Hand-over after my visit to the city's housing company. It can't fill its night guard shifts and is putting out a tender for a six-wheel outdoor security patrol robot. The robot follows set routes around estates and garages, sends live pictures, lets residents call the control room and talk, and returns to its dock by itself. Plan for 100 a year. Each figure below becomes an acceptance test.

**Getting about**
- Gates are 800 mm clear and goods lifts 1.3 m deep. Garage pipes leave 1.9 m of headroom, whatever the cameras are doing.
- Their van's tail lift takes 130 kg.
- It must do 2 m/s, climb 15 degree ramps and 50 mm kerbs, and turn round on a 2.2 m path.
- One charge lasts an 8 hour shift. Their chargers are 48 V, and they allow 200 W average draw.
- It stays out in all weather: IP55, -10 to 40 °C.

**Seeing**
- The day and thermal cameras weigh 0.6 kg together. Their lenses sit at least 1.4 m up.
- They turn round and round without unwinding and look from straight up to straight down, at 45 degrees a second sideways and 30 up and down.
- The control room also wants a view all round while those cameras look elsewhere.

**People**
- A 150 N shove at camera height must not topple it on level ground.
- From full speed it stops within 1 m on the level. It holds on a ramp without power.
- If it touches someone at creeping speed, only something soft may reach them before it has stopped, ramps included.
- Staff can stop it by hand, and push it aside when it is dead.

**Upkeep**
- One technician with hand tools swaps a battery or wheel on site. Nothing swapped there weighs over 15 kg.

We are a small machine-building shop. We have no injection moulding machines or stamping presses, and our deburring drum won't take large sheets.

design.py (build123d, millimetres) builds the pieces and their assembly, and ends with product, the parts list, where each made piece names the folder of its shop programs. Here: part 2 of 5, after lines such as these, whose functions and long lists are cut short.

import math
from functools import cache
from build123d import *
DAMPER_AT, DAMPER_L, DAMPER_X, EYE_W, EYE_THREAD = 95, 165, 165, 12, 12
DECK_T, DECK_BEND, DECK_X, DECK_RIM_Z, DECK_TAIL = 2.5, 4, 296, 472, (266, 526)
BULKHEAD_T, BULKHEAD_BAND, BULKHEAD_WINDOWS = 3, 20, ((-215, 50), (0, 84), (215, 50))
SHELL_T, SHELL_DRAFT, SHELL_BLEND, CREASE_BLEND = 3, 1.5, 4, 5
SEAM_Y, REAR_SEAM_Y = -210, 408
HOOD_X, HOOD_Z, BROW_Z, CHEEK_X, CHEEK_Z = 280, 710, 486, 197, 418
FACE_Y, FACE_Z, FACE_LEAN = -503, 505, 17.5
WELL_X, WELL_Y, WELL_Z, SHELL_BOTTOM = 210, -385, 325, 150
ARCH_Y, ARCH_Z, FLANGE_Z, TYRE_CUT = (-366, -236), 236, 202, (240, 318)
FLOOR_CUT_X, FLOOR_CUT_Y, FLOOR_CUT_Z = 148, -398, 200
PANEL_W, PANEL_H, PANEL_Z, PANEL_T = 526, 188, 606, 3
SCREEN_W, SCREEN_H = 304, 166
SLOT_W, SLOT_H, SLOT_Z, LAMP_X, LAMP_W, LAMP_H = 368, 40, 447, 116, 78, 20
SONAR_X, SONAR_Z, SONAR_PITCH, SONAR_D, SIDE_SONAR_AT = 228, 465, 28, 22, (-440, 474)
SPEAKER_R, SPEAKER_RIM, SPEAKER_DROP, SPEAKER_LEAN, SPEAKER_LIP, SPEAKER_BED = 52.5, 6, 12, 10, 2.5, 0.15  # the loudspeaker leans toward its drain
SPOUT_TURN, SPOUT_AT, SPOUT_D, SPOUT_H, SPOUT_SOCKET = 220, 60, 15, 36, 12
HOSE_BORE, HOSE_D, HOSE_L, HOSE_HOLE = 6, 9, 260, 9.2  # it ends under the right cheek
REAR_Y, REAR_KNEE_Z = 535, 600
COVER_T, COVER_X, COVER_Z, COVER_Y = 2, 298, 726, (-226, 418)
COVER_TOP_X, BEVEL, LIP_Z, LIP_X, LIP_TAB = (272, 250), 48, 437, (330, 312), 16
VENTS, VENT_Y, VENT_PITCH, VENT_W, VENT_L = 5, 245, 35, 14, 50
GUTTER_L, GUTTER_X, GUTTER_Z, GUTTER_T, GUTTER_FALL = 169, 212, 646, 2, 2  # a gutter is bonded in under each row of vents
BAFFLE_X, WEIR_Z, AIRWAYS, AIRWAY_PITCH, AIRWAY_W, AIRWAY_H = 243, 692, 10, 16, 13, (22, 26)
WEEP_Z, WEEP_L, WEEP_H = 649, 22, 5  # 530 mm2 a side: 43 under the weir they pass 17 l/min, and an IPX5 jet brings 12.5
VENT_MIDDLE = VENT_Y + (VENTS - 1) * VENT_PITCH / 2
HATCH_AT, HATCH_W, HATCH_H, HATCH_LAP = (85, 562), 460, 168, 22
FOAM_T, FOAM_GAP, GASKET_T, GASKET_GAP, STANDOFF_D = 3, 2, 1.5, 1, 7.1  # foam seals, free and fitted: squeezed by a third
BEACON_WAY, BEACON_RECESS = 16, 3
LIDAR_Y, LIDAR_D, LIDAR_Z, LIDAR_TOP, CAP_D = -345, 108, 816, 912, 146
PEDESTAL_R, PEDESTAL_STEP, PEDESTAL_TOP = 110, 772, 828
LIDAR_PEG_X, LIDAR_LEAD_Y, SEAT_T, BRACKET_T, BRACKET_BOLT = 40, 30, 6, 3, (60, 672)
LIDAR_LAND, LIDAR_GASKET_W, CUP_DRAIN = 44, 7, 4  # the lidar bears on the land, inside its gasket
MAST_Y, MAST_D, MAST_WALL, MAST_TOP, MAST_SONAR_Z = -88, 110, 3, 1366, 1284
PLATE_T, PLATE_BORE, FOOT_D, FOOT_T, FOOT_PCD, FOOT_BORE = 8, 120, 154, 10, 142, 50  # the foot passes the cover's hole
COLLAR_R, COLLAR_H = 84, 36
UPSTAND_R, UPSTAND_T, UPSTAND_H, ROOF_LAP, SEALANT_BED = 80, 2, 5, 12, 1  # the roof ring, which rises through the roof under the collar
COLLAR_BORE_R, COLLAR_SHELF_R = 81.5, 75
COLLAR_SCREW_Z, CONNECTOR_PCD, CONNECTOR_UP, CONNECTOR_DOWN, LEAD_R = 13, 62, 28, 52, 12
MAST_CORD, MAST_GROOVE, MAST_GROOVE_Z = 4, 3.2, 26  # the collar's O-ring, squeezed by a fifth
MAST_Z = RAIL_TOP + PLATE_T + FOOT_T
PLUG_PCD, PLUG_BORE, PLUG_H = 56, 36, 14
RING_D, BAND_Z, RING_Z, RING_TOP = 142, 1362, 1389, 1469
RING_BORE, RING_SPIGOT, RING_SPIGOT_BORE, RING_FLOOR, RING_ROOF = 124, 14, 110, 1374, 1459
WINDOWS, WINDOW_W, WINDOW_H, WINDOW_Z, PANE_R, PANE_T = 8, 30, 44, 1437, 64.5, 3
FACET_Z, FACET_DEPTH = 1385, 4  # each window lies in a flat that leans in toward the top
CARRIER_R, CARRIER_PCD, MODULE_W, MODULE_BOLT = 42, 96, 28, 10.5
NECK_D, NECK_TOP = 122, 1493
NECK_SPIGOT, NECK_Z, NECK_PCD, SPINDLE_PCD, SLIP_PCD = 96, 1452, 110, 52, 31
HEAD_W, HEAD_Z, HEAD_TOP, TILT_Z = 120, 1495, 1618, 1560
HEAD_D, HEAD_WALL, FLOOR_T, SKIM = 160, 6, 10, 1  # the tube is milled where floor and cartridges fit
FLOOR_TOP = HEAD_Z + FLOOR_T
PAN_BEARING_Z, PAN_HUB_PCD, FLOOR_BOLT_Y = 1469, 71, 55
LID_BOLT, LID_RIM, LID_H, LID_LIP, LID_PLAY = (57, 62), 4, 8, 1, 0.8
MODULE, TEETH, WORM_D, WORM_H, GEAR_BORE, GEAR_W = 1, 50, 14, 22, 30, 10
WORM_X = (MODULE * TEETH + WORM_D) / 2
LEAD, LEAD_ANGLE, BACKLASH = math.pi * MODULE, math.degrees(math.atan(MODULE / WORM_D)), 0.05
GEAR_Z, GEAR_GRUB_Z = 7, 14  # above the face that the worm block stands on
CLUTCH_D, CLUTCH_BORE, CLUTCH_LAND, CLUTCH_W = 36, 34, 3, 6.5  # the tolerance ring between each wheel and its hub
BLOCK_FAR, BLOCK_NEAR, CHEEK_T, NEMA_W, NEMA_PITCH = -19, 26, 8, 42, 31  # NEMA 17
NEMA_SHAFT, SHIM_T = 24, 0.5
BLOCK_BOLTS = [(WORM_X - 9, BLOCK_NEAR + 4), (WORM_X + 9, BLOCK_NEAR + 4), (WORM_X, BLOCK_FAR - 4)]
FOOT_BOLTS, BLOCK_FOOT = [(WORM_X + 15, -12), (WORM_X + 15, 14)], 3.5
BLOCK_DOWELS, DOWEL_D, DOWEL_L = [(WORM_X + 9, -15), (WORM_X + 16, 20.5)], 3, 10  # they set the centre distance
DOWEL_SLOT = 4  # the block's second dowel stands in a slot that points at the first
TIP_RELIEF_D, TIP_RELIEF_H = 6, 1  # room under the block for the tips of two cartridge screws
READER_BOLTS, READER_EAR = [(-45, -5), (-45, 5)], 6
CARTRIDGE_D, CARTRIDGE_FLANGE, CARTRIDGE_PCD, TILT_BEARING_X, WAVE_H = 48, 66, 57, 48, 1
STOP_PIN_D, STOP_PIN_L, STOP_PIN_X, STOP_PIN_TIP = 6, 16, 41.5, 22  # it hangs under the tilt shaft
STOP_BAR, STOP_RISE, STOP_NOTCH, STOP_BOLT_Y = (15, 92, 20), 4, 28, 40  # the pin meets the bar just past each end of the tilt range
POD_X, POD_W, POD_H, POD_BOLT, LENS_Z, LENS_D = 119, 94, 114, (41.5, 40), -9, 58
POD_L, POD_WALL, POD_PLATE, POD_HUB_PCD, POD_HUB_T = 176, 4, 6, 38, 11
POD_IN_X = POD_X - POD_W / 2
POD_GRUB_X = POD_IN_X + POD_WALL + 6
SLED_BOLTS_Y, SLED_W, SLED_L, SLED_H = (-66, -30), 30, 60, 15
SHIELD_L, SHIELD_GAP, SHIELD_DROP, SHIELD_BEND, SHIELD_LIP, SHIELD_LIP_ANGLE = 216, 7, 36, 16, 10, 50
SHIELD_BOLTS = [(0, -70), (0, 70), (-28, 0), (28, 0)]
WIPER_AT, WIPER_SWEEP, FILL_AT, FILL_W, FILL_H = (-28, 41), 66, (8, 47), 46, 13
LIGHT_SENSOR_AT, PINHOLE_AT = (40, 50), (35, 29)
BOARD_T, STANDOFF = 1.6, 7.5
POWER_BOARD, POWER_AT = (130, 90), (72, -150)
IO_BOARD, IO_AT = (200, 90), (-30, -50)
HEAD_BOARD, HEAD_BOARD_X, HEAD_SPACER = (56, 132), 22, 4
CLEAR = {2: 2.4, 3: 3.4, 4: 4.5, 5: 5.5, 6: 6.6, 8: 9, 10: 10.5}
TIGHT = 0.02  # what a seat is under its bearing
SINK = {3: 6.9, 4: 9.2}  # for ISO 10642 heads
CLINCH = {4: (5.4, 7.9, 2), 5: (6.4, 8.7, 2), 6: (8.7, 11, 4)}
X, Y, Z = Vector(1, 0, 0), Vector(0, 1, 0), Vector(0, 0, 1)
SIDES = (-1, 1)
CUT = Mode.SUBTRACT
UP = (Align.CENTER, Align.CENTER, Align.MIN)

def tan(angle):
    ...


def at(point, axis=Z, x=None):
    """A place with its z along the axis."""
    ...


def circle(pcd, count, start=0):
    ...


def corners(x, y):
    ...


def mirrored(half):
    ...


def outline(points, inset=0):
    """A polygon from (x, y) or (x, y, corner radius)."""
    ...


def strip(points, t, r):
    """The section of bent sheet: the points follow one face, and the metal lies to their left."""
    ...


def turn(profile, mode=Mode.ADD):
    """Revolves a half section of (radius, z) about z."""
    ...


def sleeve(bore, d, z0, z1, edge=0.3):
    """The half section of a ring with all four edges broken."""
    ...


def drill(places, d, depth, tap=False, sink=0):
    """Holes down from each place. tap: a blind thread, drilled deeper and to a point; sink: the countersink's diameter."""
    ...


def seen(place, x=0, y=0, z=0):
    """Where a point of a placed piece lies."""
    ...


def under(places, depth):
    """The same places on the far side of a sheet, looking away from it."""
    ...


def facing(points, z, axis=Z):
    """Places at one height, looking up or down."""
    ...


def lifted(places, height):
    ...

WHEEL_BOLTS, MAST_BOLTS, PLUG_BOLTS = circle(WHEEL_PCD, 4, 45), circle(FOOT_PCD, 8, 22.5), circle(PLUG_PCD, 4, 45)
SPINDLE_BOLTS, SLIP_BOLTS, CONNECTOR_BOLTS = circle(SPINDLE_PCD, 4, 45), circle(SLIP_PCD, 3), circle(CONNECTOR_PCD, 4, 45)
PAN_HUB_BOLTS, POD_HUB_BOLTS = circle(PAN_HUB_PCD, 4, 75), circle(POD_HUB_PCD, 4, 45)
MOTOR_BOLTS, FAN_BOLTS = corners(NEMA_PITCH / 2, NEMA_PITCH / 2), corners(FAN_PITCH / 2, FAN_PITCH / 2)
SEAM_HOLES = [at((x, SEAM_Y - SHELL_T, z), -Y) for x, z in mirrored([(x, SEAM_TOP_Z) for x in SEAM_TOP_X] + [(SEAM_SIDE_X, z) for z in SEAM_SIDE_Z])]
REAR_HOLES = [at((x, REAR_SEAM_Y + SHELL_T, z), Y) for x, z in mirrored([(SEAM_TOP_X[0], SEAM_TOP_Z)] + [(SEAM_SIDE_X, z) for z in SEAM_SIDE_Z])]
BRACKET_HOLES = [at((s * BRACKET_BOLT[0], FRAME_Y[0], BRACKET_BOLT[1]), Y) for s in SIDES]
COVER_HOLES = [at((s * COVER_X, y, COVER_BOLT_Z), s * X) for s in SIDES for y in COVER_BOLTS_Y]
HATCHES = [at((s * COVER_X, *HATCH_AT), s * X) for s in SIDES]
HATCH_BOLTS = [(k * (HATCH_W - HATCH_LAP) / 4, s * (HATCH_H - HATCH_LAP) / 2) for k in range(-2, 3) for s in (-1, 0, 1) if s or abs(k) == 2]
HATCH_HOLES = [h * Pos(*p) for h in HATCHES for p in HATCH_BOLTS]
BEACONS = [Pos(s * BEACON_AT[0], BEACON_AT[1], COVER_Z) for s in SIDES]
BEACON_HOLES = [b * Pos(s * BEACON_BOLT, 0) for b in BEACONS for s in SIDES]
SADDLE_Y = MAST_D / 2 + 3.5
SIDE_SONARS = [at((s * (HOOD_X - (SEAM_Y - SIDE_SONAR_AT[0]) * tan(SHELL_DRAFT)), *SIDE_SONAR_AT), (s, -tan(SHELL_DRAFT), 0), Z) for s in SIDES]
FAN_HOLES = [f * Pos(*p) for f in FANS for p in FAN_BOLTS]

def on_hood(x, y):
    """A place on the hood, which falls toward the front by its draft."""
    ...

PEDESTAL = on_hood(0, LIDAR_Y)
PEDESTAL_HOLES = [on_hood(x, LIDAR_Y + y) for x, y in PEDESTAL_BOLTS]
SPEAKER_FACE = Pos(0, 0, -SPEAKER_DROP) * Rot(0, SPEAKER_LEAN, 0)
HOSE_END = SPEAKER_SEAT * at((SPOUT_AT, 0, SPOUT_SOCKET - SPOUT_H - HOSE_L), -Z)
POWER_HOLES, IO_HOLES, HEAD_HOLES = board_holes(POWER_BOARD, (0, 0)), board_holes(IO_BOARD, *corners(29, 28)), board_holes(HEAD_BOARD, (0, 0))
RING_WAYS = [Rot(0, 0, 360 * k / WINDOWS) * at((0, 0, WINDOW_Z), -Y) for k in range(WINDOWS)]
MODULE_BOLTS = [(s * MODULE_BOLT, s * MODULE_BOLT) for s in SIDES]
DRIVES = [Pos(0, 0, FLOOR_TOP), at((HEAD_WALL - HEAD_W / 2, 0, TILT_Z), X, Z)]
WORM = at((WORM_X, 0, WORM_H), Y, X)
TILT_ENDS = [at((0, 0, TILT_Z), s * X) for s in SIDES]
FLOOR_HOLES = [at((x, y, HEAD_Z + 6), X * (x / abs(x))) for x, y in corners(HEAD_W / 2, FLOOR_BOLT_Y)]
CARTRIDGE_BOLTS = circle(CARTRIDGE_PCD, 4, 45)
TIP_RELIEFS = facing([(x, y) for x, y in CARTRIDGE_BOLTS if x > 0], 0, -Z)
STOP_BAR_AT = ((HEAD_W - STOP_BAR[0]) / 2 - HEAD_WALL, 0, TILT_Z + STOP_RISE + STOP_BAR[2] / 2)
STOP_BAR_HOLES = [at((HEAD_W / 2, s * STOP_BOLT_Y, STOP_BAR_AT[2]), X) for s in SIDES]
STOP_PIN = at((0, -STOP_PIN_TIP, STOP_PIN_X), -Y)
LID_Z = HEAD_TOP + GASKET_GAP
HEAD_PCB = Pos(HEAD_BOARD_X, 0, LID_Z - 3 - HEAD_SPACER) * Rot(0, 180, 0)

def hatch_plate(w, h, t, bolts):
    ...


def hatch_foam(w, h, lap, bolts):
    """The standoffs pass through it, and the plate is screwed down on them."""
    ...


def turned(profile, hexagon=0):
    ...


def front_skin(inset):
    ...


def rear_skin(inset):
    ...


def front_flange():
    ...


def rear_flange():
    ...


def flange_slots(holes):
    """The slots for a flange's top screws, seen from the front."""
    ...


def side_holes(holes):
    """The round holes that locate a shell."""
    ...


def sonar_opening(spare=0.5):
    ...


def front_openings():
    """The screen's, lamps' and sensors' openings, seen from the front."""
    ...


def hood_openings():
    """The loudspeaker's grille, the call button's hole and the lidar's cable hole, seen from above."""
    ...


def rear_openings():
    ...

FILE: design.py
def make_front_shell():
    flange, front, hood, slots = front_flange(), front_openings(), hood_openings(), flange_slots(SEAM_HOLES)
    waste = outline(mirrored([(460, 900), (460, -100)]))
    with BuildPart() as shell:
        add(front_skin(0))
        add(front_skin(SHELL_T), mode=CUT)
        extrude(Plane.XZ.offset(-SEAM_Y) * (waste - flange), SHELL_T + SHELL_BLEND + 1, mode=CUT)
        arch = [(-600, -100), (-600, SHELL_BOTTOM), (ARCH_Y[0], SHELL_BOTTOM), (ARCH_Y[0], ARCH_Z), (ARCH_Y[1], ARCH_Z), (ARCH_Y[1], FLANGE_Z), (0, FLANGE_Z), (0, -100)]
        extrude(Plane.YZ * outline(arch), 400, both=True, mode=CUT)
        extrude(outline(mirrored([(FLOOR_CUT_X, FLOOR_CUT_Y, 10), (FLOOR_CUT_X, ARCH_Y[0])])), FLOOR_CUT_Z, mode=CUT)
        extrude(Plane.XZ.offset(-FACE_Y + 5) * front, -70, mode=CUT)
        extrude(Pos(0, 0, HOOD_Z - 12) * hood, 20, mode=CUT)
        for s, sonar in zip(SIDES, SIDE_SONARS):
            extrude(at(sonar.position + s * X, s * X, Z) * sonar_opening(), -SHELL_T - 2, mode=CUT)
        extrude(Plane.XZ.offset(-SEAM_Y) * slots, SHELL_T + 1, both=True, mode=CUT)
        drill(side_holes(SEAM_HOLES), CLEAR[4], 4)
        drill(PEDESTAL_HOLES, CLEAR[5], 4)
        drill([HOSE_END], HOSE_HOLE, 3 * SHELL_T)
    return shell.part


def make_speaker_seat():
    """Rain that passes the grille runs off the leaning loudspeaker, through a channel over its rim, into the spout."""
    with BuildPart() as seat:
        with BuildSketch():
            Circle(SPEAKER_R + SPEAKER_LIP)
            Circle(SPEAKER_R - SPEAKER_RIM, mode=CUT)
        extrude(amount=-SPOUT_H)
        split(bisect_by=Plane(SPEAKER_FACE).offset(-SPEAKER_LIP))
        with BuildSketch(Pos(SPOUT_AT, 0)):
            Circle(SPOUT_D / 2)
        extrude(amount=-SPOUT_H)
        with BuildSketch(SPEAKER_FACE):
            Circle(SPEAKER_R + 0.3)
        extrude(amount=-SPOUT_H, mode=CUT)
        with BuildSketch(SPEAKER_FACE * Pos(SPOUT_AT / 2, 0)):
            Rectangle(SPOUT_AT, HOSE_BORE - 1)
        extrude(amount=HOSE_BORE, mode=CUT)
        mouth = [at((SPOUT_AT, 0, -SPOUT_H), -Z)]
        drill(mouth, HOSE_BORE, SPOUT_H - SPEAKER_DROP)
        drill(mouth, HOSE_HOLE, SPOUT_SOCKET, sink=HOSE_HOLE + 2)
    return seat.part


def make_rear_shell():
    flange, openings, slots = rear_flange(), rear_openings(), flange_slots(REAR_HOLES)
    with BuildPart() as shell:
        add(rear_skin(0))
        add(rear_skin(SHELL_T), mode=CUT)
        extrude(Plane.XZ.offset(-REAR_SEAM_Y) * flange, REAR_SEAM_Y - REAR_Y - 1, mode=Mode.INTERSECT)
        extrude(Plane.XZ.offset(-REAR_Y - 1) * openings, 6, mode=CUT)
        extrude(Plane.XZ.offset(-REAR_SEAM_Y) * slots, SHELL_T + 1, both=True, mode=CUT)
        drill(side_holes(REAR_HOLES) + FAN_HOLES, CLEAR[4], 4)
    return shell.part


def make_display_panel():
    w, h = PANEL_W / 2, PANEL_H / 2
    with BuildPart() as panel:
        with BuildSketch():
            add(outline(mirrored([(w, h, 14), (w + 2, -10, 400), (w - 8, -h, 12)])))
            RectangleRounded(SCREEN_W + 0.6, SCREEN_H + 0.6, 1, mode=CUT)
        extrude(amount=PANEL_T)
    return panel.part


def make_lamp_insert():
    with BuildPart() as insert:
        with BuildSketch():
            SlotOverall(SLOT_W, SLOT_H)
            with Locations(*[(s * LAMP_X, 0) for s in SIDES]):
                SlotOverall(LAMP_W + 0.6, LAMP_H + 0.6, mode=CUT)
        extrude(amount=2)
    return insert.part


def bevel_plane(side):
    """One of the cover's two bevels: x runs to the rear along its upper edge, z outward."""
    a, b = (Vector(side * x, y, COVER_Z) for x, y in zip(COVER_TOP_X, COVER_Y))
    return Plane(a, x_dir=b - a, z_dir=(b - a).cross(Vector(side, 0, -tan(BEVEL))) * -side)


def cover_room(inset):
    with BuildPart() as room:
        with Locations((0, sum(COVER_Y) / 2, LIP_Z + 40 - inset)):
            Box(2 * (COVER_X - inset), 800, COVER_Z - LIP_Z - 40, align=UP)
        for side in SIDES:
            split(bisect_by=bevel_plane(side).offset(-inset), keep=Keep.BOTTOM)
        fillet([e for e in room.edges() if e.length > 700 and e.center().Z > 600], 2 * COVER_T - inset)
    return room.part


def weeps(side, spare=0):
    """The slots in the cover's side by which a gutter drains."""
    with BuildSketch(at((side * COVER_X, VENT_MIDDLE, WEEP_Z + (WEEP_H + spare) / 2), side * X)) as slots:
        with GridLocations(VENT_PITCH, 0, VENTS, 1):
            RectangleRounded(WEEP_L + 2 * spare, WEEP_H + spare, 2)
    return slots.sketch


def make_left_gutter():
    """Rain from the vents falls into its outer room and runs out of the weeps. The air leaves the body high over the weir and passes low
    through the baffle, so no jet has a straight way to the mesh."""
    t, outer, end = GUTTER_T, COVER_X - COVER_T, Plane.XZ.offset(-VENT_MIDDLE)
    floor = lambda x: (x, WEEP_Z + GUTTER_FALL * (outer - t - x) / (outer - 2 * t - GUTTER_X))
    wet = [floor(BAFFLE_X + t), floor(outer - t), (outer - t, WEEP_Z + 18), (COVER_X, WEEP_Z + 18), (COVER_X, COVER_Z), (BAFFLE_X + t, COVER_Z)]
    dry = [floor(GUTTER_X + t), floor(BAFFLE_X), (BAFFLE_X, COVER_Z), (GUTTER_X + t, COVER_Z)]
    room, drains = cover_room(COVER_T), weeps(1, 1)
    with BuildPart() as gutter:
        extrude(end * outline([(GUTTER_X, GUTTER_Z), (COVER_X, GUTTER_Z), (COVER_X, COVER_Z), (GUTTER_X, COVER_Z)]), GUTTER_L / 2, both=True)
        add(room, mode=Mode.INTERSECT)
        for section in (wet, dry):
            extrude(end * outline(section), GUTTER_L / 2 - 3, both=True, mode=CUT)
        for (x, z), height in zip((floor(BAFFLE_X), (GUTTER_X, WEIR_Z)), AIRWAY_H):
            with BuildSketch(at((x, VENT_MIDDLE, z), X)):
                with GridLocations(AIRWAY_PITCH, 0, AIRWAYS, 1):
                    add(outline(mirrored([(AIRWAY_W / 2, 0), (AIRWAY_W / 2, height - AIRWAY_W / 2), (0, height)])))  # gabled, to print without support
            extrude(amount=t, mode=CUT)
        extrude(drains, COVER_X - outer + t, dir=-X, mode=CUT)
    return gutter.part


def make_right_gutter():
    with BuildPart() as gutter:
        add(make_left_gutter())
        mirror(about=Plane.YZ, mode=Mode.REPLACE)
    return gutter.part


def make_main_cover():
    front, rear = COVER_Y
    inner, tab_x, drains = COVER_X - COVER_T, COVER_X + 10, {s: weeps(s) for s in SIDES}
    with BuildPart() as cover:
        add(cover_room(0))
        add(cover_room(COVER_T), mode=CUT)
        for s in SIDES:
            lip = strip([(s * inner, LIP_Z + 45), (s * inner, LIP_Z), (s * LIP_X[0], LIP_Z)][::s], COVER_T, COVER_T)
            extrude(Plane.XZ.offset(-front) * lip, rear - front, dir=Y)
        plan = [(tab_x - 3, front), (tab_x - 3, front + 8, 1), (tab_x, front + 8, 1), (tab_x, front + 4), (LIP_X[0], front + 4), (LIP_X[0], front + 30), (LIP_X[1], rear)]
        extrude(outline(mirrored(plan)), COVER_Z + 1, mode=Mode.INTERSECT)
        tab = strip([(front + 6, LIP_Z + COVER_T), (front, LIP_Z + COVER_T), (front, LIP_Z + COVER_T - LIP_TAB)], COVER_T, COVER_T)
        for s in SIDES:
            extrude(Plane.YZ.offset(s * tab_x) * tab, LIP_X[0] - tab_x, dir=s * X)
            with BuildSketch(bevel_plane(s)):
                with Locations(*[(VENT_Y - front + k * VENT_PITCH, -s * (VENT_L / 2 + 8)) for k in range(VENTS)]):
                    RectangleRounded(VENT_W, VENT_L, 3)
            extrude(amount=-COVER_T - 1, mode=CUT)
            extrude(drains[s], COVER_T + 1, dir=-s * X, mode=CUT)
        with BuildSketch(*HATCHES):
            RectangleRounded(HATCH_W - 2 * HATCH_LAP, HATCH_H - 2 * HATCH_LAP, 12)
        extrude(amount=-COVER_T - 1, mode=CUT)
        drill([(0, MAST_Y, COVER_Z)], 2 * UPSTAND_R + 1, 3)
        drill(BEACONS, BEACON_WAY, 3)
        drill(COVER_HOLES + BEACON_HOLES, CLEAR[5], 3)
        drill(HATCH_HOLES, STANDOFF_D, 3)
    return cover.part


def make_side_hatch():
    return hatch_plate(HATCH_W, HATCH_H, COVER_T, HATCH_BOLTS)


def make_hatch_gasket():
    return hatch_foam(HATCH_W, HATCH_H, HATCH_LAP, HATCH_BOLTS)


# ================================================================ lidar mount
def make_pedestal():
    r, step, top, seat = PEDESTAL_R, PEDESTAL_STEP, PEDESTAL_TOP, LIDAR_D / 2 + 0.3
    here = Pos(0, -LIDAR_Y, 0)
    feet = [here * h for h in PEDESTAL_HOLES]
    scoop = [(-r - 8, step - 2), (-r - 8, 690), (-66, 690)]
    with BuildPart(mode=Mode.PRIVATE) as tower:
        with BuildSketch(Plane.XY.offset(step - 2)):
            RegularPolygon(82, 6)
        extrude(amount=top - step + 2, taper=9)
        fillet([e for e in tower.edges() if step < e.center().Z < top - 1], 6)
        add(turned([(0, step - 2), (90, step - 2), (90, top - 26), (seat + 3, top), (0, top)]), mode=Mode.INTERSECT)
    with BuildPart(mode=Mode.PRIVATE) as room:
        turn([(0, 680), (r - 4, 680), (r - 4, step - 7), (63, step - 3), (57, LIDAR_Z - SEAT_T), (0, LIDAR_Z - SEAT_T)])
        extrude(Plane.YZ * outline(scoop, -4), r, both=True, mode=CUT)
        with Locations(*feet):
            Cylinder(7, 150, mode=CUT)
    with BuildPart() as pedestal:
        turn([(0, 690), (r, 690), (r, step - 2, 5), (60, step + 4), (0, step + 4)])
        add(tower.part)
        extrude(Plane.YZ * outline(scoop), r, both=True, mode=CUT)
        add(room.part, mode=CUT)
        split(bisect_by=Plane(feet[0]))
        drill([(0, 0, top)], 2 * seat, top - LIDAR_Z)
        turn([(LIDAR_LAND, LIDAR_Z - FOAM_GAP), (seat, LIDAR_Z - FOAM_GAP), (seat, LIDAR_Z), (LIDAR_LAND, LIDAR_Z)], CUT)
        drill([at((0, seat + 12, LIDAR_Z - FOAM_GAP + CUP_DRAIN / 2 + 0.1), Y)], CUP_DRAIN, 13)  # the cup drains to the rear, outside the gasket
        with Locations(*[(s * LIDAR_PEG_X, 0, LIDAR_Z) for s in SIDES]):
            Cylinder(2, 3, align=UP)
        drill([(0, 0, LIDAR_Z)], CLEAR[6], 8)
        drill([(0, LIDAR_LEAD_Y, LIDAR_Z)], 16, 8)
        drill(under(feet, 0), 6, 14)
        with Locations(here * on_hood(0, LIDAR_Y - 64)):
            Box(10, 16, 5, mode=CUT)  # drains the hood under the pedestal
    with BuildPart() as on_its_sole:
        add(PEDESTAL.inverse() * Pos(0, LIDAR_Y, 0) * pedestal.part)
    return on_its_sole.part


def make_lidar_gasket():
    """It shuts the lead hole, the screw and the pegs off from the rain that runs down the lidar."""
    return make_ring(2 * LIDAR_LAND + 1, 2 * (LIDAR_LAND + LIDAR_GASKET_W) + 1, FOAM_T)


def make_lidar_cap():
    r, rim = CAP_D / 2, 12
    with BuildPart() as cap:
        with BuildSketch(Plane.XZ):
            with BuildLine():
                Polyline((44, 12), (44, 0), (LIDAR_D / 2 + 0.3, 0), (LIDAR_D / 2 + 0.3, -2), (LIDAR_D / 2 + 3, -2), (r, rim - 2), (r, rim))
                TangentArc((0, 36), (r, rim), tangent=(1, 0))
                Line((0, 36), (0, 32))
                TangentArc((0, 32), (44, 22), tangent=(1, 0))
                Line((44, 22), (44, 12))
            make_face()
        revolve(axis=Axis.Z)
    return cap.part


def make_lidar_bracket():
    ends = [seen(on_hood(0, y), z=-SHELL_T) for y in (LIDAR_Y - 62, SEAM_Y)]
    with BuildPart() as bracket:
        section = strip([(ends[0].Y, ends[0].Z), (SEAM_Y, ends[1].Z), (SEAM_Y, BRACKET_BOLT[1] - 12)][::-1], BRACKET_T, DECK_BEND)
        extrude(Plane.YZ * section, 85, both=True)
        drill(lifted(PEDESTAL_HOLES, -SHELL_T), CLEAR[5], 4)
        drill([on_hood(0, LIDAR_Y + LIDAR_LEAD_Y)], 32, 8)
        drill(lifted(BRACKET_HOLES, -BULKHEAD_T), CLINCH[5][0], 4)
    return bracket.part


# ================================================================ mast and window ring
MAST_IN = MAST_D / 2 - MAST_WALL - 0.15
FOOT_Z = MAST_Z - FOOT_T
MAST_FOOT = [(FOOT_BORE / 2 + 1, FOOT_Z), (FOOT_D / 2 - 1, FOOT_Z), (FOOT_D / 2, FOOT_Z + 1), (FOOT_D / 2, MAST_Z - 1), (FOOT_D / 2 - 1, MAST_Z), (MAST_IN, MAST_Z),
             (MAST_IN, MAST_Z + 4), (MAST_IN - 1, MAST_Z + 5), (FOOT_BORE / 2 + 1, MAST_Z + 5), (FOOT_BORE / 2, MAST_Z + 4), (FOOT_BORE / 2, FOOT_Z + 1)]
MAST_PLUG = sleeve(PLUG_BORE, 2 * MAST_IN, MAST_TOP - PLUG_H, MAST_TOP, 1)
RING_R, RING_IN, SPIGOT_TOP = RING_D / 2, RING_BORE / 2, RING_Z + RING_SPIGOT
RING_BASE = [(PLUG_BORE / 2 + 1, MAST_TOP), (MAST_D / 2 + 0.3, MAST_TOP), (MAST_D / 2 + 0.3, BAND_Z + 0.5), (MAST_D / 2 + 0.8, BAND_Z), (RING_R - 0.5, BAND_Z), (RING_R, BAND_Z + 0.5), (RING_R, RING_Z),
             (RING_IN - 0.15, RING_Z), (RING_IN - 0.15, SPIGOT_TOP - 1), (RING_IN - 1.15, SPIGOT_TOP), (RING_SPIGOT_BORE / 2, SPIGOT_TOP), (RING_SPIGOT_BORE / 2, RING_FLOOR),
             (PLUG_BORE / 2 + 1, RING_FLOOR), (PLUG_BORE / 2, RING_FLOOR - 1), (PLUG_BORE / 2, MAST_TOP + 1)]
WINDOW_RING = [(RING_IN + 0.6, RING_Z), (RING_R, RING_Z), (RING_R, RING_TOP - 3), (RING_R - 3, RING_TOP), (NECK_SPIGOT / 2 + 0.6, RING_TOP), (NECK_SPIGOT / 2, RING_TOP - 0.6),
               (NECK_SPIGOT / 2, RING_ROOF), (RING_IN, RING_ROOF), (RING_IN, RING_Z + 0.6)]
RING_SCREW_Z, RING_SUNK = RING_Z + RING_SPIGOT / 2, 0.8
RING_HOLES = [Rot(0, 0, a) * at((0, RING_R, RING_SCREW_Z), Y) for a in (-90, 0, 90)]  # at the sides and the back
COLLAR_HOLES = [Rot(0, 0, a) * at((0, MAST_D / 2, COLLAR_SCREW_Z), Y) for a in (-45, 45)]
FACET_SLOPE = FACET_DEPTH / (RING_TOP - FACET_Z)
NECK_BOLTS = circle(NECK_PCD, 4, 22.5)
CARRIER_BOLTS = circle(CARRIER_PCD, 4, 67.5)


def make_mast():
    with BuildPart() as mast:
        with BuildSketch(Plane.XY.offset(MAST_Z)):
            Circle(MAST_D / 2)
            Circle(MAST_D / 2 - MAST_WALL, mode=CUT)
        extrude(amount=MAST_TOP - MAST_Z)
        extrude(at((0, -SADDLE_Y, MAST_SONAR_Z), -Y) * sonar_opening(1), -20, mode=CUT)
    return mast.part


def make_mast_foot():
    with BuildPart() as foot:
        turn(MAST_FOOT)
        drill([(*p, MAST_Z) for p in MAST_BOLTS], CLEAR[6], FOOT_T + 1)
        drill(facing(CONNECTOR_BOLTS, FOOT_Z, -Z), 4, 9, tap=True)
    return foot.part


def make_mast_plug():
    with BuildPart() as plug:
        turn(MAST_PLUG)
        drill([(*p, MAST_TOP) for p in PLUG_BOLTS], 6, PLUG_H + 1)
    return plug.part


def make_roof_ring():
    """It stands on the mast plate round the foot and carries the roof on a land under the collar's rim; outside the land the roof lies
    in a bed of adhesive sealant. Its upstand keeps out the rain that lies on the roof."""
    r, bore, land, top = UPSTAND_R, UPSTAND_R - UPSTAND_T, COVER_Z - COVER_T, COVER_Z + UPSTAND_H
    rim, bed = r + ROOF_LAP, land - SEALANT_BED
    with BuildPart() as ring:
        turn([(bore + 1, FOOT_Z), (r + 2, FOOT_Z), (r + 2, bed - ROOF_LAP), (rim, bed - 2), (rim, bed), (COLLAR_R, bed), (COLLAR_R, land), (r, land), (r, top), (bore, top), (bore, FOOT_Z + 1)])
    return ring.part

def make_mast_collar():
    """It caps the roof ring's upstand, and its rim stops on the roof, which sets the gasket's squeeze.
    With its set screws slack it slides up the mast and bares the foot's screws; mast and cover then lift off."""
    r, floor, z, shelf = MAST_D / 2 + 0.5, MAST_D / 2 + MAST_GROOVE, MAST_GROOVE_Z, UPSTAND_H + FOAM_GAP
    groove = [(r, z + 7), (floor, z + 4.3), (floor, z), (r, z)]
    hollow = [(r, z - 3), (floor + 3, z - 3), (floor + 3, 28), (floor + 5.5, 28), (COLLAR_SHELF_R, 19), (COLLAR_SHELF_R, shelf), (COLLAR_BORE_R, shelf), (COLLAR_BORE_R, 0.5), (COLLAR_BORE_R + 0.5, 0)]
    with BuildPart() as collar:
        turn([(COLLAR_R, 0), (COLLAR_R, 16, 4), (r + 3, COLLAR_H), (r, COLLAR_H), *groove, *hollow])
        with Locations(*lifted(COLLAR_HOLES, 1)):
            Cylinder(5, COLLAR_SHELF_R - MAST_D / 2, align=UP)
        drill(under(COLLAR_HOLES, -1), 5, 6)
        drill(under(COLLAR_HOLES, -1), CLEAR[4], COLLAR_R - MAST_D / 2)
    return collar.part


def make_collar_gasket():
    return make_ring(2 * COLLAR_SHELF_R, 2 * COLLAR_BORE_R - 0.5, FOAM_T)


def make_sonar_saddle():
    with BuildPart() as saddle:
        with BuildSketch(at((0, -SADDLE_Y, 0), -Y)):
            SlotCenterToCenter(SONAR_PITCH, 36)
            add(sonar_opening(), mode=CUT)
        extrude(amount=-12)
        Cylinder(MAST_D / 2 + 0.1, 60, mode=CUT)
    return saddle.part


def make_ring_base():
    with BuildPart() as base:
        turn(RING_BASE)
        drill([(*p, RING_FLOOR) for p in PLUG_BOLTS], CLEAR[6], 9)
        drill([(*p, RING_FLOOR) for p in CARRIER_BOLTS], 3, 9)
        drill(lifted(RING_HOLES, RING_IN - RING_R), 4, 8)
    return base.part


def make_window_ring():
    with BuildPart() as ring:
        turn(WINDOW_RING)
        facet = [(RING_R, FACET_Z), (RING_R, RING_TOP), (RING_R - FACET_DEPTH, RING_TOP)]
        with PolarLocations(0, WINDOWS):
            add(Solid.extrude(Plane.XZ.offset(-RING_R / 2) * outline(facet), -Y * RING_R), mode=CUT)
        with BuildSketch(*lifted(RING_WAYS, PANE_R)):
            SlotOverall(WINDOW_H, WINDOW_W, rotation=90)
        extrude(amount=RING_R - PANE_R, mode=CUT)
        with BuildSketch(*lifted(RING_WAYS, PANE_R)):
            SlotOverall(WINDOW_H - 6, WINDOW_W - 6, rotation=90)
        extrude(amount=-7, mode=CUT)
        drill(RING_HOLES, CLEAR[4], 10, sink=SINK[4] + 2 * RING_SUNK)
        drill([(*p, RING_TOP) for p in NECK_BOLTS], CLEAR[5], 11)
    return ring.part


def make_ring_pane():
    with BuildPart() as pane:
        with BuildSketch():
            SlotOverall(WINDOW_H - 0.5, WINDOW_W - 0.5, rotation=90)
        extrude(amount=PANE_T)
    return pane.part


def make_camera_carrier():
    wall = CARRIER_R - 4
    with BuildPart() as carrier:
        with BuildSketch(Plane.XY.offset(RING_FLOOR)):
            RegularPolygon(wall, WINDOWS, major_radius=False, rotation=180 / WINDOWS)
        extrude(amount=WINDOW_Z + MODULE_W / 2 - RING_FLOOR)
        with Locations((0, 0, RING_FLOOR)):
            Cylinder(CARRIER_PCD / 2 + 6, 3, align=UP)
        with BuildSketch(Plane.XY.offset(RING_FLOOR)):
            RegularPolygon(wall - 3, WINDOWS, major_radius=False, rotation=180 / WINDOWS)
        extrude(amount=100, mode=CUT)
        bosses = [w * Pos(*p, CARRIER_R) for w in RING_WAYS for p in MODULE_BOLTS]
        with Locations(*lifted(bosses, -2.5)):
            Cylinder(3, 5)
        drill(bosses, 1.9, 8)
        drill([w * Pos(0, -5, wall) for w in RING_WAYS], 11, 4)
        drill([(*p, RING_FLOOR + 3) for p in CARRIER_BOLTS], CLEAR[3], 4)
    return carrier.part


def board(size, holes, hole_d=3.2):
    with BuildPart() as bare:
        with BuildSketch():
            RectangleRounded(*size, 2)
        extrude(amount=BOARD_T)
        drill([(*p, BOARD_T) for p in holes], hole_d, 2)
    return bare.part


def make_lamp_board():
    return board((MODULE_W, MODULE_W), MODULE_BOLTS, 2.7)


def make_power_board():
    return board(POWER_BOARD, POWER_HOLES)


def make_control_board():
    return board(IO_BOARD, IO_HOLES)


def make_head_board():
    return board(HEAD_BOARD, HEAD_HOLES)


SEAL_Z, HUB_TOP = NECK_TOP - 7, PAN_BEARING_Z + 28
PAN_GEAR_Z = FLOOR_TOP + GEAR_Z
GEAR_BOTTOM, GEAR_TOP = WORM_H - GEAR_W / 2, WORM_H + GEAR_W / 2
CLUTCH_TOP = GEAR_TOP + 0.1  # nut and collar clamp the hub, and leave the wheel free to slip
PAN_NUT_Z = FLOOR_TOP + CLUTCH_TOP
SPINDLE_Z, SPINDLE_TOP = NECK_Z - 6, PAN_NUT_Z + 8
NECK = [(21.5, NECK_Z), (NECK_SPIGOT / 2 - 0.8, NECK_Z), (NECK_SPIGOT / 2 - 0.1, NECK_Z + 0.7), (NECK_SPIGOT / 2 - 0.1, RING_TOP), (NECK_D / 2, RING_TOP), (NECK_D / 2, NECK_TOP - 1), (NECK_D / 2 - 1, NECK_TOP),
        (50.6, NECK_TOP), (50, NECK_TOP - 1), (50, SEAL_Z), (43, SEAL_Z), (43, NECK_Z + 10), (21, NECK_Z + 10), (21, NECK_Z + 0.5)]
SPINDLE = [(11.75, SPINDLE_Z), (31.5, SPINDLE_Z), (32, SPINDLE_Z + 0.5), (32, NECK_Z), (20.97, NECK_Z), (20.97, PAN_BEARING_Z - 0.5), (20.5, PAN_BEARING_Z), (17.5, PAN_BEARING_Z), (17.5, HUB_TOP - 1.3), (17, HUB_TOP - 0.3),
           (14.98, HUB_TOP - 0.3), (14.98, PAN_NUT_Z - 2), (15, PAN_NUT_Z - 2), (15, SPINDLE_TOP - 1), (14, SPINDLE_TOP), (11.75, SPINDLE_TOP), (11.25, SPINDLE_TOP - 0.5), (11.25, SPINDLE_Z + 0.5)]
PAN_HUB = [(27, PAN_BEARING_Z - 3), (39, PAN_BEARING_Z - 3), (39.98, PAN_BEARING_Z - 1), (39.98, HUB_TOP - 0.5), (39.5, HUB_TOP), (31.5, HUB_TOP), (30.99, HUB_TOP - 0.5), (30.99, PAN_BEARING_Z), (27, PAN_BEARING_Z)]
PAN_SPACER = sleeve(GEAR_BORE + 0.1, 42, HUB_TOP, PAN_GEAR_Z, 0.5)
GEAR_R, GRUB_FLAT, CLUTCH_Z, LAND_R = MODULE * (TEETH / 2 + 1), 0.8, GEAR_BOTTOM + CLUTCH_LAND, CLUTCH_D / 2 - 0.01
CLUTCH_HUB = [(15.5, GEAR_Z), (19.5, GEAR_Z), (20, GEAR_Z + 0.5), (20, GEAR_BOTTOM), (LAND_R, GEAR_BOTTOM), (LAND_R, CLUTCH_Z - 0.3), (LAND_R - 0.3, CLUTCH_Z), (CLUTCH_BORE / 2, CLUTCH_Z),
              (CLUTCH_BORE / 2, CLUTCH_TOP - 0.3), (CLUTCH_BORE / 2 - 0.3, CLUTCH_TOP), (15.3, CLUTCH_TOP), (15, CLUTCH_TOP - 0.3), (15, GEAR_Z + 0.5)]
WHEEL_BORE = [(CLUTCH_D / 2 + 0.5, GEAR_TOP), (CLUTCH_D / 2, GEAR_TOP - 0.5), (CLUTCH_D / 2, GEAR_BOTTOM + 0.5), (CLUTCH_D / 2 + 0.5, GEAR_BOTTOM)]
WORM_WHEEL = [(GEAR_R, GEAR_BOTTOM), (GEAR_R, GEAR_TOP), *WHEEL_BORE]
WORM_TIP, WORM_ROOT, WORM_HALF, WORM_GRUB = WORM_D / 2 + MODULE, WORM_D / 2 - 1.25 * MODULE, 11, 22
WORM_NECK, WORM_CHAMFER = 5.2, 2.5  # both ends of the thread are chamfered to below its root, so it runs out in no feather edge
FAR_R, NEAR_R = 4.003, 5.003  # k5
NEAR_SEAT, WORM_END, WORM_BORE = BLOCK_NEAR - SHIM_T, BLOCK_NEAR - SHIM_T + 6, NEMA_SHAFT - 1
THREAD_END = [(WORM_TIP, WORM_HALF - WORM_CHAMFER), (WORM_TIP - WORM_CHAMFER, WORM_HALF), (WORM_NECK, WORM_HALF)]
WORM_BLANK = [(0, BLOCK_FAR - 5), (3.7, BLOCK_FAR - 5), (FAR_R, BLOCK_FAR - 4.7), (FAR_R, BLOCK_FAR), (WORM_NECK, BLOCK_FAR), *[(r, -z) for r, z in THREAD_END[::-1]], *THREAD_END,
              (WORM_NECK, WORM_HALF + 7), (6.75, WORM_HALF + 7), (6.75, NEAR_SEAT), (NEAR_R, NEAR_SEAT), (NEAR_R, WORM_END - 0.3), (4.7, WORM_END), (0, WORM_END)]
WORM_GAP = LEAD / 2 - 2.5 * MODULE * tan(20)


def make_neck():
    with BuildPart() as neck:
        turn(NECK)
        drill([at((*p, NECK_Z), -Z) for p in SPINDLE_BOLTS], 4, 11)
        drill([at((*p, RING_TOP), -Z) for p in NECK_BOLTS], 5, 12, tap=True)
    return neck.part


def make_pan_spindle():
    with BuildPart() as spindle:
        turn(SPINDLE)
        drill([at((*p, SPINDLE_Z), -Z) for p in SPINDLE_BOLTS], CLEAR[4], 7)
        drill([at((*p, SPINDLE_Z), -Z) for p in SLIP_BOLTS], 3, 7, tap=True)
        with Locations((GEAR_BORE / 2, 0, FLOOR_TOP + GEAR_GRUB_Z)):
            Box(2 * GRUB_FLAT, 20, 8, mode=CUT)
    return spindle.part


def make_pan_hub():
    with BuildPart() as hub:
        turn(PAN_HUB)
        drill([(*p, HUB_TOP) for p in PAN_HUB_BOLTS], 4, 10, tap=True)
    return hub.part


def make_pan_spacer():
    return turned(PAN_SPACER)


def gear_section(z):
    """The wheel's involute teeth at height z; one tooth stands on +x in the middle plane."""
    pitch_r = MODULE * TEETH / 2
    base_r, root_r = pitch_r * math.cos(math.radians(20)), pitch_r - 1.25 * MODULE
    involute = lambda r: math.tan(math.acos(base_r / r)) - math.acos(base_r / r)
    half = lambda r: (LEAD / 2 - BACKLASH) / (2 * pitch_r) + involute(pitch_r) - involute(r)
    twist, step = (z - WORM_H) * tan(LEAD_ANGLE) / pitch_r, 2 * math.pi / TEETH
    spot = lambda r, a: Vector(r * math.cos(a + twist), r * math.sin(a + twist), z)
    edges = []
    for a in (k * step for k in range(TEETH)):
        rise, fall = ([spot(r, a + s * half(r)) for r in (root_r, pitch_r, GEAR_R)] for s in SIDES)
        edges += [Edge.make_three_point_arc(*rise), Edge.make_line(rise[2], fall[2]), Edge.make_three_point_arc(*fall[::-1]), Edge.make_line(fall[0], spot(root_r, a + step - half(root_r)))]
    return Wire(edges)


def make_clutch_hub():
    """It carries the encoder's ring, so the angle stays known when a shove makes the wheel slip."""
    with BuildPart() as hub:
        turn(CLUTCH_HUB)
        drill([at((20, 0, GEAR_GRUB_Z), X)], 4, 8)
    return hub.part


def make_worm_wheel():
    with BuildPart() as wheel:
        add(Solid.make_loft([gear_section(z) for z in (GEAR_BOTTOM, GEAR_TOP)], ruled=True))
        add(turned([(0, GEAR_TOP), *WHEEL_BORE, (0, GEAR_BOTTOM)]), mode=CUT)
    return wheel.part


def make_worm():
    with BuildPart() as worm:
        turn(WORM_BLANK)
        z, flank = -4.5 * LEAD, (WORM_TIP + 0.3 - WORM_ROOT) * tan(20)
        gap = [(WORM_ROOT, z - WORM_GAP / 2), (WORM_TIP + 0.3, z - WORM_GAP / 2 - flank), (WORM_TIP + 0.3, z + WORM_GAP / 2 + flank), (WORM_ROOT, z + WORM_GAP / 2)]
        groove = Solid.sweep(Plane.XZ * outline(gap), Wire([Edge.make_helix(LEAD, LEAD, WORM_D / 2, center=(0, 0, z))]), is_frenet=True)
        for k in range(9):
            add(Pos(0, 0, k * LEAD) * groove, mode=CUT)
        drill([(0, 0, WORM_END)], 5, WORM_BORE, sink=5.6)
        drill([at((0, -6.75, WORM_GRUB), -Y)], 3, 6)
    return worm.part


def dowel_slot():
    (x0, y0), (x1, y1) = BLOCK_DOWELS
    with BuildSketch() as slot:
        with Locations((x1, y1)):
            SlotOverall(DOWEL_SLOT, DOWEL_D, rotation=math.degrees(math.atan2(y1 - y0, x1 - x0)))
    return slot.sketch


def make_worm_block():
    x0, x1, slot = WORM_X - NEMA_W / 2, WORM_X + NEMA_W / 2, dowel_slot()
    far, near = BLOCK_FAR - CHEEK_T, BLOCK_NEAR + CHEEK_T
    with BuildPart() as body:
        with BuildSketch():
            add(outline([(x0, near), (x0, 0), (WORM_X - 11, 0), (WORM_X - 11, far), (WORM_X + 11, far), (WORM_X + 11, BLOCK_FAR, 7.5), (x1, BLOCK_FAR + 3), (x1, near)]))
            Circle(GEAR_R + 2, mode=CUT)
        extrude(amount=WORM_H + NEMA_W / 2)
        with Locations((WORM_X, (BLOCK_FAR + BLOCK_NEAR) / 2, BLOCK_FOOT)):
            Box(60, BLOCK_NEAR - BLOCK_FAR, 50, align=UP, mode=CUT)
        with Locations((WORM_X, BLOCK_FAR, WORM_H + 12)):
            Box(60, 20, 20, align=UP, mode=CUT)
        drill([WORM * Pos(0, 0, near)], 22 - TIGHT / 2, CHEEK_T + 1, sink=22.8)  # 6900 and the motor's pilot
        drill([WORM * Pos(0, 0, BLOCK_FAR)], 16 - TIGHT / 2, 5)  # 688
        drill([WORM * Pos(0, 0, BLOCK_FAR)], 12, CHEEK_T + 1)
        drill([WORM * Pos(*p, near) for p in MOTOR_BOLTS], CLEAR[3], CHEEK_T + 0.5)
        drill([at((*p, 0), -Z) for p in BLOCK_BOLTS], 4, 7.5, tap=True)
        drill([(*p, BLOCK_FOOT) for p in FOOT_BOLTS], CLEAR[4], BLOCK_FOOT + 1)
        drill([(*BLOCK_DOWELS[0], BLOCK_FOOT)], DOWEL_D, BLOCK_FOOT + 1)
        extrude(slot, BLOCK_FOOT, mode=CUT)
        drill(TIP_RELIEFS, TIP_RELIEF_D, TIP_RELIEF_H)
    return body.part


# ================================================================ head housing and tilt axis
def head_room(spare=0):
    inset = HEAD_WALL + spare
    return outline(mirrored([(HEAD_W / 2 - inset, s * (HEAD_D / 2 - inset), 4 - spare) for s in SIDES]))


def make_head_floor():
    with BuildPart() as floor:
        with BuildSketch(Plane.XY.offset(HEAD_Z)):
            add(head_room(0.1 - SKIM))
        extrude(amount=FLOOR_T)
        drill([at((0, 0, HEAD_Z), -Z)], 80, HUB_TOP - HEAD_Z)
        drill([(0, 0, FLOOR_TOP)], 52, FLOOR_T + 1)
        drill([(*p, FLOOR_TOP) for p in PAN_HUB_BOLTS], CLEAR[4], FLOOR_T, sink=SINK[4])
        drill([(*p, FLOOR_TOP) for p in FOOT_BOLTS], 4, FLOOR_T + 1)
        drill([(*p, FLOOR_TOP) for p in BLOCK_DOWELS], DOWEL_D - TIGHT / 2, FLOOR_T + 1)
        drill(facing(READER_BOLTS, HEAD_Z, -Z), CLEAR[3], FLOOR_T + 1, sink=SINK[3])
        drill(lifted(FLOOR_HOLES, SKIM - HEAD_WALL - 0.1), 4, 10, tap=True)
    return floor.part


def make_head_housing():
    with BuildPart() as housing:
        with BuildSketch(Plane.XY.offset(HEAD_Z)):
            RectangleRounded(HEAD_W, HEAD_D, HEAD_WALL + 4)
            add(head_room(), mode=CUT)
        extrude(amount=HEAD_TOP - HEAD_Z)
        with BuildSketch(Plane.XY.offset(HEAD_Z)):
            add(head_room(-SKIM))
        extrude(amount=FLOOR_T, mode=CUT)
        drill(lifted(TILT_ENDS, HEAD_W / 2), CARTRIDGE_FLANGE + 0.4, SKIM)
        drill(lifted(TILT_ENDS, CARTRIDGE_SEAT), CARTRIDGE_D, HEAD_WALL, sink=CARTRIDGE_D + 1)
        drill([e * Pos(*p, HEAD_W / 2) for e in TILT_ENDS for p in CARTRIDGE_BOLTS], 3, HEAD_WALL + 1)
        drill(FLOOR_HOLES + STOP_BAR_HOLES + under([DRIVES[1] * Pos(*p) for p in BLOCK_BOLTS], HEAD_WALL), CLEAR[4], HEAD_WALL + 1, sink=SINK[4])
        drill(under([DRIVES[1] * Pos(*p) for p in READER_BOLTS], HEAD_WALL), CLEAR[3], HEAD_WALL + 1, sink=SINK[3])
        drill([DRIVES[1] * Pos(*p) for p in BLOCK_DOWELS], DOWEL_D - TIGHT / 2, HEAD_WALL + 1)
        drill([(*p, HEAD_TOP) for p in corners(*LID_BOLT)], 3, 9, tap=True)
    return housing.part


def make_head_lid():
    with BuildPart() as lid:
        with BuildSketch(Plane.XY.offset(LID_Z)):
            RectangleRounded(HEAD_W, HEAD_D, HEAD_WALL + 4)
        extrude(amount=LID_RIM)
        with BuildSketch(Plane.XY.offset(LID_Z + LID_RIM)):
            RectangleRounded(HEAD_W - 14, HEAD_D - 2, 6)
        extrude(amount=LID_H - LID_RIM)
        with BuildSketch(Plane.XY.offset(LID_Z)):
            add(head_room(LID_PLAY))
        extrude(amount=-3)
        with BuildSketch(Plane.XY.offset(LID_Z)):  # the lip bears on the housing and sets the gasket's squeeze
            RectangleRounded(HEAD_W, HEAD_D, HEAD_WALL + 4)
            add(head_room(LID_LIP - HEAD_WALL), mode=CUT)
        extrude(amount=-GASKET_GAP)
        drill([(*p, LID_Z + LID_RIM) for p in corners(*LID_BOLT)], CLEAR[3], LID_RIM + 0.2)
        drill([HEAD_PCB * Pos(*p, -HEAD_SPACER) for p in HEAD_HOLES], 3, 6, tap=True)
    return lid.part


def make_lid_gasket():
    with BuildPart() as gasket:
        with BuildSketch():
            add(head_room(LID_LIP - HEAD_WALL))
            add(head_room(LID_PLAY), mode=CUT)
        extrude(amount=GASKET_T)
        drill([(*p, GASKET_T) for p in corners(*LID_BOLT)], 3.2, 2)
    return gasket.part


CARTRIDGE_SEAT, CARTRIDGE_END, SHAFT_END = HEAD_W / 2 - SKIM, POD_IN_X - 2, POD_IN_X + POD_WALL + POD_HUB_T
CARTRIDGE = [(21.5, TILT_BEARING_X), (23.5, TILT_BEARING_X), (23.98, TILT_BEARING_X + 0.5), (23.98, CARTRIDGE_SEAT), (CARTRIDGE_FLANGE / 2, CARTRIDGE_SEAT), (CARTRIDGE_FLANGE / 2, CARTRIDGE_END - 0.5),
             (CARTRIDGE_FLANGE / 2 - 0.5, CARTRIDGE_END), (16.5, CARTRIDGE_END), (16, CARTRIDGE_END - 0.5), (16, TILT_BEARING_X + 12), (20.99, TILT_BEARING_X + 12), (20.99, TILT_BEARING_X + 0.5)]
TILT_GEAR_X = HEAD_WALL - HEAD_W / 2 + GEAR_Z
COLLAR_X = TILT_GEAR_X + CLUTCH_TOP - GEAR_Z
JOURNAL_R, WAVE_X = 10, TILT_BEARING_X - WAVE_H  # both inner rings are a push fit; a wave washer takes up the end play
SHAFT_TIP = [(JOURNAL_R, POD_IN_X - 2), (9.6, POD_IN_X - 1), (8.98, POD_IN_X - 1), (8.98, SHAFT_END - 0.5), (8.5, SHAFT_END), (6.5, SHAFT_END), (6, SHAFT_END - 0.5)]
TILT_SHAFT = [*[(r, -z) for r, z in SHAFT_TIP[::-1]], (JOURNAL_R, -TILT_BEARING_X), (13, -TILT_BEARING_X), (13, TILT_GEAR_X), (14.5, TILT_GEAR_X), (14.98, TILT_GEAR_X + 0.5), (14.98, COLLAR_X),
              (19, COLLAR_X), (19, COLLAR_X + 3), (13, COLLAR_X + 3), (13, WAVE_X), (JOURNAL_R, WAVE_X), *SHAFT_TIP]
SHAFT_SLOT_X = 18
POD_HUB = [(9.5, POD_IN_X - 1), (13.5, POD_IN_X - 1), (13.95, POD_IN_X - 0.5), (13.95, POD_IN_X + POD_WALL), (25, POD_IN_X + POD_WALL), (25, SHAFT_END - 0.5), (24.5, SHAFT_END), (9.5, SHAFT_END), (9, SHAFT_END - 0.5), (9, POD_IN_X - 0.5)]


def make_bearing_cartridge():
    with BuildPart() as cartridge:
        turn(CARTRIDGE)
        drill([(*p, CARTRIDGE_END) for p in CARTRIDGE_BOLTS], CLEAR[3], 12, sink=SINK[3])
    return cartridge.part


def make_tilt_shaft():  # its y is up and its x to the rear
    with BuildPart() as shaft:
        turn(TILT_SHAFT)
        with BuildSketch(at((0, 14, SHAFT_SLOT_X), Y, Z)):
            SlotOverall(36, 9)
        extrude(amount=-14, mode=CUT)
        with Locations((0, GEAR_BORE / 2, TILT_GEAR_X - GEAR_Z + GEAR_GRUB_Z)):
            Box(20, 2 * GRUB_FLAT, 8, mode=CUT)
        with Locations(*[(9, 0, s * POD_GRUB_X) for s in SIDES]):
            Box(2 * GRUB_FLAT, 20, 8, mode=CUT)
        drill([STOP_PIN], STOP_PIN_D - TIGHT / 2, 2 * STOP_PIN_TIP)
    return shaft.part


def make_tilt_stop():
    """A bar on the housing's wall, notched over the tilt shaft and round the cartridge; the shaft's pin meets its underside."""
    with BuildPart() as stop:
        with Locations(STOP_BAR_AT):
            Box(*STOP_BAR)
        with BuildSketch(TILT_ENDS[1]):
            Rectangle(STOP_NOTCH, STOP_NOTCH)
        extrude(amount=HEAD_W / 2, mode=CUT)
        with BuildSketch(TILT_ENDS[1] * Pos(0, 0, WAVE_X)):
            Rectangle(CARTRIDGE_D + 2, CARTRIDGE_FLANGE)
        extrude(amount=STOP_BAR[0], mode=CUT)
        drill(lifted(STOP_BAR_HOLES, -HEAD_WALL), 4, 8, tap=True)
    return stop.part


def make_pod_hub():
    with BuildPart() as hub:
        turn(POD_HUB)
        drill([(*p, SHAFT_END) for p in POD_HUB_BOLTS], 4, POD_HUB_T + 1)
        drill([at((25, 0, POD_GRUB_X), X)], 5, 20)
    return hub.part


# ================================================================ camera pods
POD_R = 8


def pod_room():
    """The inside of the pod's section, with four ribs for the end screws."""
    x, z = POD_W / 2 - POD_WALL, POD_H / 2 - POD_WALL
    u, v = POD_BOLT
    upper = [(x, z, 4), (x, v + 4, 1), (u - 4, v + 4, 3), (u - 4, v - 4, 3), (x, v - 4, 1)]
    return mirrored(upper + [(a, -b, r) for a, b, r in upper[::-1]])


def pod_tube(inner_side):
    with BuildPart() as pod:
        with BuildSketch(Plane.XZ):
            RectangleRounded(POD_W, POD_H, POD_R)
            add(outline(pod_room()), mode=CUT)
        extrude(amount=POD_L / 2, both=True)
        side = at((inner_side * POD_W / 2, 0, 0), inner_side * X)
        drill([side], 28, POD_WALL + 1, sink=29)
        drill([side * Pos(*p) for p in POD_HUB_BOLTS], CLEAR[4], POD_WALL + 1, sink=SINK[4])
        drill([at((x, s * POD_L / 2, z), s * Y) for s in SIDES for x, z in corners(*POD_BOLT)], 3, 11, tap=True)
        drill([(*p, POD_H / 2) for p in SHIELD_BOLTS], 4, POD_WALL + 1)
        drill([at((0, y, -POD_H / 2), -Z) for y in SLED_BOLTS_Y], CLEAR[4], POD_WALL + 1)
    return pod.part


def make_zoom_pod():
    return pod_tube(1)


def make_thermal_pod():
    return pod_tube(-1)


def make_pod_gasket():
    with BuildPart() as gasket:
        with BuildSketch():
            RectangleRounded(POD_W, POD_H, POD_R)
            add(outline(pod_room()), mode=CUT)
        extrude(amount=-GASKET_T)
        drill([(*p, 0) for p in corners(*POD_BOLT)], 5, 2)
    return gasket.part


def make_pod_back():
    with BuildPart() as plate:
        with BuildSketch():
            RectangleRounded(POD_W, POD_H, POD_R)
        extrude(amount=POD_PLATE)
        drill([(*p, POD_PLATE) for p in corners(*POD_BOLT)], CLEAR[3], POD_PLATE + 1, sink=SINK[3])
    return plate.part


def make_thermal_front():
    with BuildPart() as plate:
        add(make_pod_back())
        drill([(0, LENS_Z, POD_PLATE)], LENS_D + 0.3, 2)
        drill([(0, LENS_Z, POD_PLATE)], LENS_D - 6, POD_PLATE + 1)
    return plate.part


def make_zoom_front():
    with BuildPart() as plate:
        add(make_thermal_front())
        with BuildSketch(Plane.XY.offset(POD_PLATE)):
            with Locations(FILL_AT):
                SlotOverall(FILL_W + 0.3, FILL_H + 0.3)
        extrude(amount=-4, mode=CUT)
        drill([(*FILL_AT, POD_PLATE)], 5, POD_PLATE + 1)
        drill([(*WIPER_AT, POD_PLATE)], 8.2, POD_PLATE + 1)
        drill([(*LIGHT_SENSOR_AT, POD_PLATE)], 4, 3)
        drill([(*PINHOLE_AT, POD_PLATE)], 2, 3)
    return plate.part


def make_camera_sled():
    with BuildPart() as sled:
        with Locations((0, sum(SLED_BOLTS_Y) / 2, 0)):
            Box(SLED_W, SLED_L, SLED_H, align=UP)
        drill([(0, y, SLED_H) for y in SLED_BOLTS_Y], CLEAR[4], SLED_H + 1)
    return sled.part


def make_sun_shield():
    x, z = POD_W / 2 + SHIELD_GAP, POD_H / 2 + SHIELD_GAP
    lip = (-POD_W / 2 - SHIELD_LIP * math.cos(math.radians(SHIELD_LIP_ANGLE)), z - SHIELD_LIP * math.sin(math.radians(SHIELD_LIP_ANGLE)))
    with BuildPart() as shield:
        extrude(Plane.XZ * strip([lip, (-POD_W / 2, z), (x, z), (x, z - SHIELD_DROP)], COVER_T, SHIELD_BEND), SHIELD_L / 2, both=True)
        drill([(*p, z + COVER_T) for p in SHIELD_BOLTS], CLEAR[4], 3)
    return shield.part


WIPER_KNEE, WIPER_TIP, WIPER_GAP, WIPER_PRESS = (-9, -16), (-6, -80), 5.5, 0.3


def make_wiper_arm():
    with BuildPart() as arm:
        with BuildSketch():
            Circle(5.5)
            SlotCenterPoint(Vector(WIPER_KNEE) / 2, WIPER_KNEE, 7)
            SlotCenterPoint((Vector(WIPER_KNEE) + Vector(WIPER_TIP)) / 2, WIPER_TIP, 7)
            with BuildSketch(mode=CUT):
                Circle(1.6)
                Rectangle(2.4, 4, mode=Mode.INTERSECT)
        extrude(amount=1.5)
    return arm.part


# ================================================================ standard parts
def shank(d, length):
    return [(0, -length), (0.39 * d, -length), (d / 2, 0.11 * d - length)]


def keyed(profile, key, top, depth):
    """A turned screw with its hexagon socket."""
    with BuildPart() as screw:
        turn(profile)
        with BuildSketch(Plane.XY.offset(top)):
            RegularPolygon(key / 2, 6, major_radius=False)
        extrude(amount=-depth, mode=CUT)
    return screw.part


@cache
def make_cap_screw(d, length):  # ISO 4762
    r, key = {3: (2.75, 2.5), 4: (3.5, 3), 5: (4.25, 4), 6: (5, 5), 8: (6.5, 6)}[d]
    return keyed(shank(d, length) + [(d / 2, 0), (r, 0), (r, 0.9 * d), (0.9 * r, d), (0, d)], key, d, 0.55 * d)


@cache
def make_button_screw(d, length):  # ISO 7380
    r, key = {3: (2.85, 2), 4: (3.8, 2.5), 5: (4.75, 3), 6: (5.25, 4), 8: (7, 5)}[d]
    return keyed(shank(d, length) + [(d / 2, 0), (r, 0), (r, 0.1 * d), (0.78 * r, 0.42 * d, 0.4 * d), (0.65 * key, 0.55 * d), (0, 0.55 * d)], key, 0.55 * d, 0.35 * d)


@cache
def make_sunk_screw(d, length):  # ISO 10642
    return keyed(shank(d, length) + [(d / 2, -0.62 * d), (1.12 * d, 0), (0, 0)], {3: 2, 4: 2.5}[d], 0, 0.42 * d)


@cache
def make_set_screw(d, length):  # ISO 4026
    return keyed(shank(d, length) + [(d / 2, 0), (0, 0)], d / 2, 0, 0.4 * length)


def make_shoulder_screw():  # shoulder 10 x 12, M8 x 12
    return keyed(shank(8, EYE_W + EYE_THREAD) + [(4, -EYE_W), (4.98, -EYE_W), (4.98, 0), (8, 0), (8, 6.4), (7.4, 7), (0, 7)], 5, 7, 4)


def make_tapping_screw():
    return keyed([(0, -6.5), (0.2, -6.5), (1.1, -4.7), (1.1, 0), (2.1, 0), (2.1, 1), (1.4, 1.8), (0, 1.8)], 1.3, 1.8, 1)


@cache
def make_nut(d, af, h):
    return turned([(d / 2, 0), (af / 2, 0), (0.6 * af, 0.06 * af), (0.6 * af, h - 0.06 * af), (af / 2, h), (d / 2, h)], af)


@cache
def make_lock_nut(d):  # ISO 10511
    af, h, top = {3: (5.5, 2.4, 4), 4: (7, 3.2, 5), 8: (13, 6.8, 9.2)}[d]
    with BuildPart() as nut:
        add(make_nut(d, af, h))
        turn([(d / 2, h), (0.47 * af, h), (0.47 * af, top - 1), (0.4 * af, top), (d / 2, top)])
    return nut.part


@cache
def make_clinch_nut(d):
    hole, body, h = CLINCH[d]
    return turned([(d / 2, -0.9), (hole / 2, -0.9), (hole / 2, 0), (body / 2, 0), (body / 2, h), (d / 2, h)])


@cache
def make_ring(bore, d, h, edge=0):
    """Washers, spacers, inserts, seals and bearing rings."""
    return turned(sleeve(bore, d, 0, h, edge) if edge else [(bore / 2, 0), (d / 2, 0), (d / 2, h), (bore / 2, h)])


def make_insert(d, length):
    return turned([(d / 2, -length), (d / 2 + 0.5, -length), (d / 2 + 0.5, 0), (d / 2, 0)])
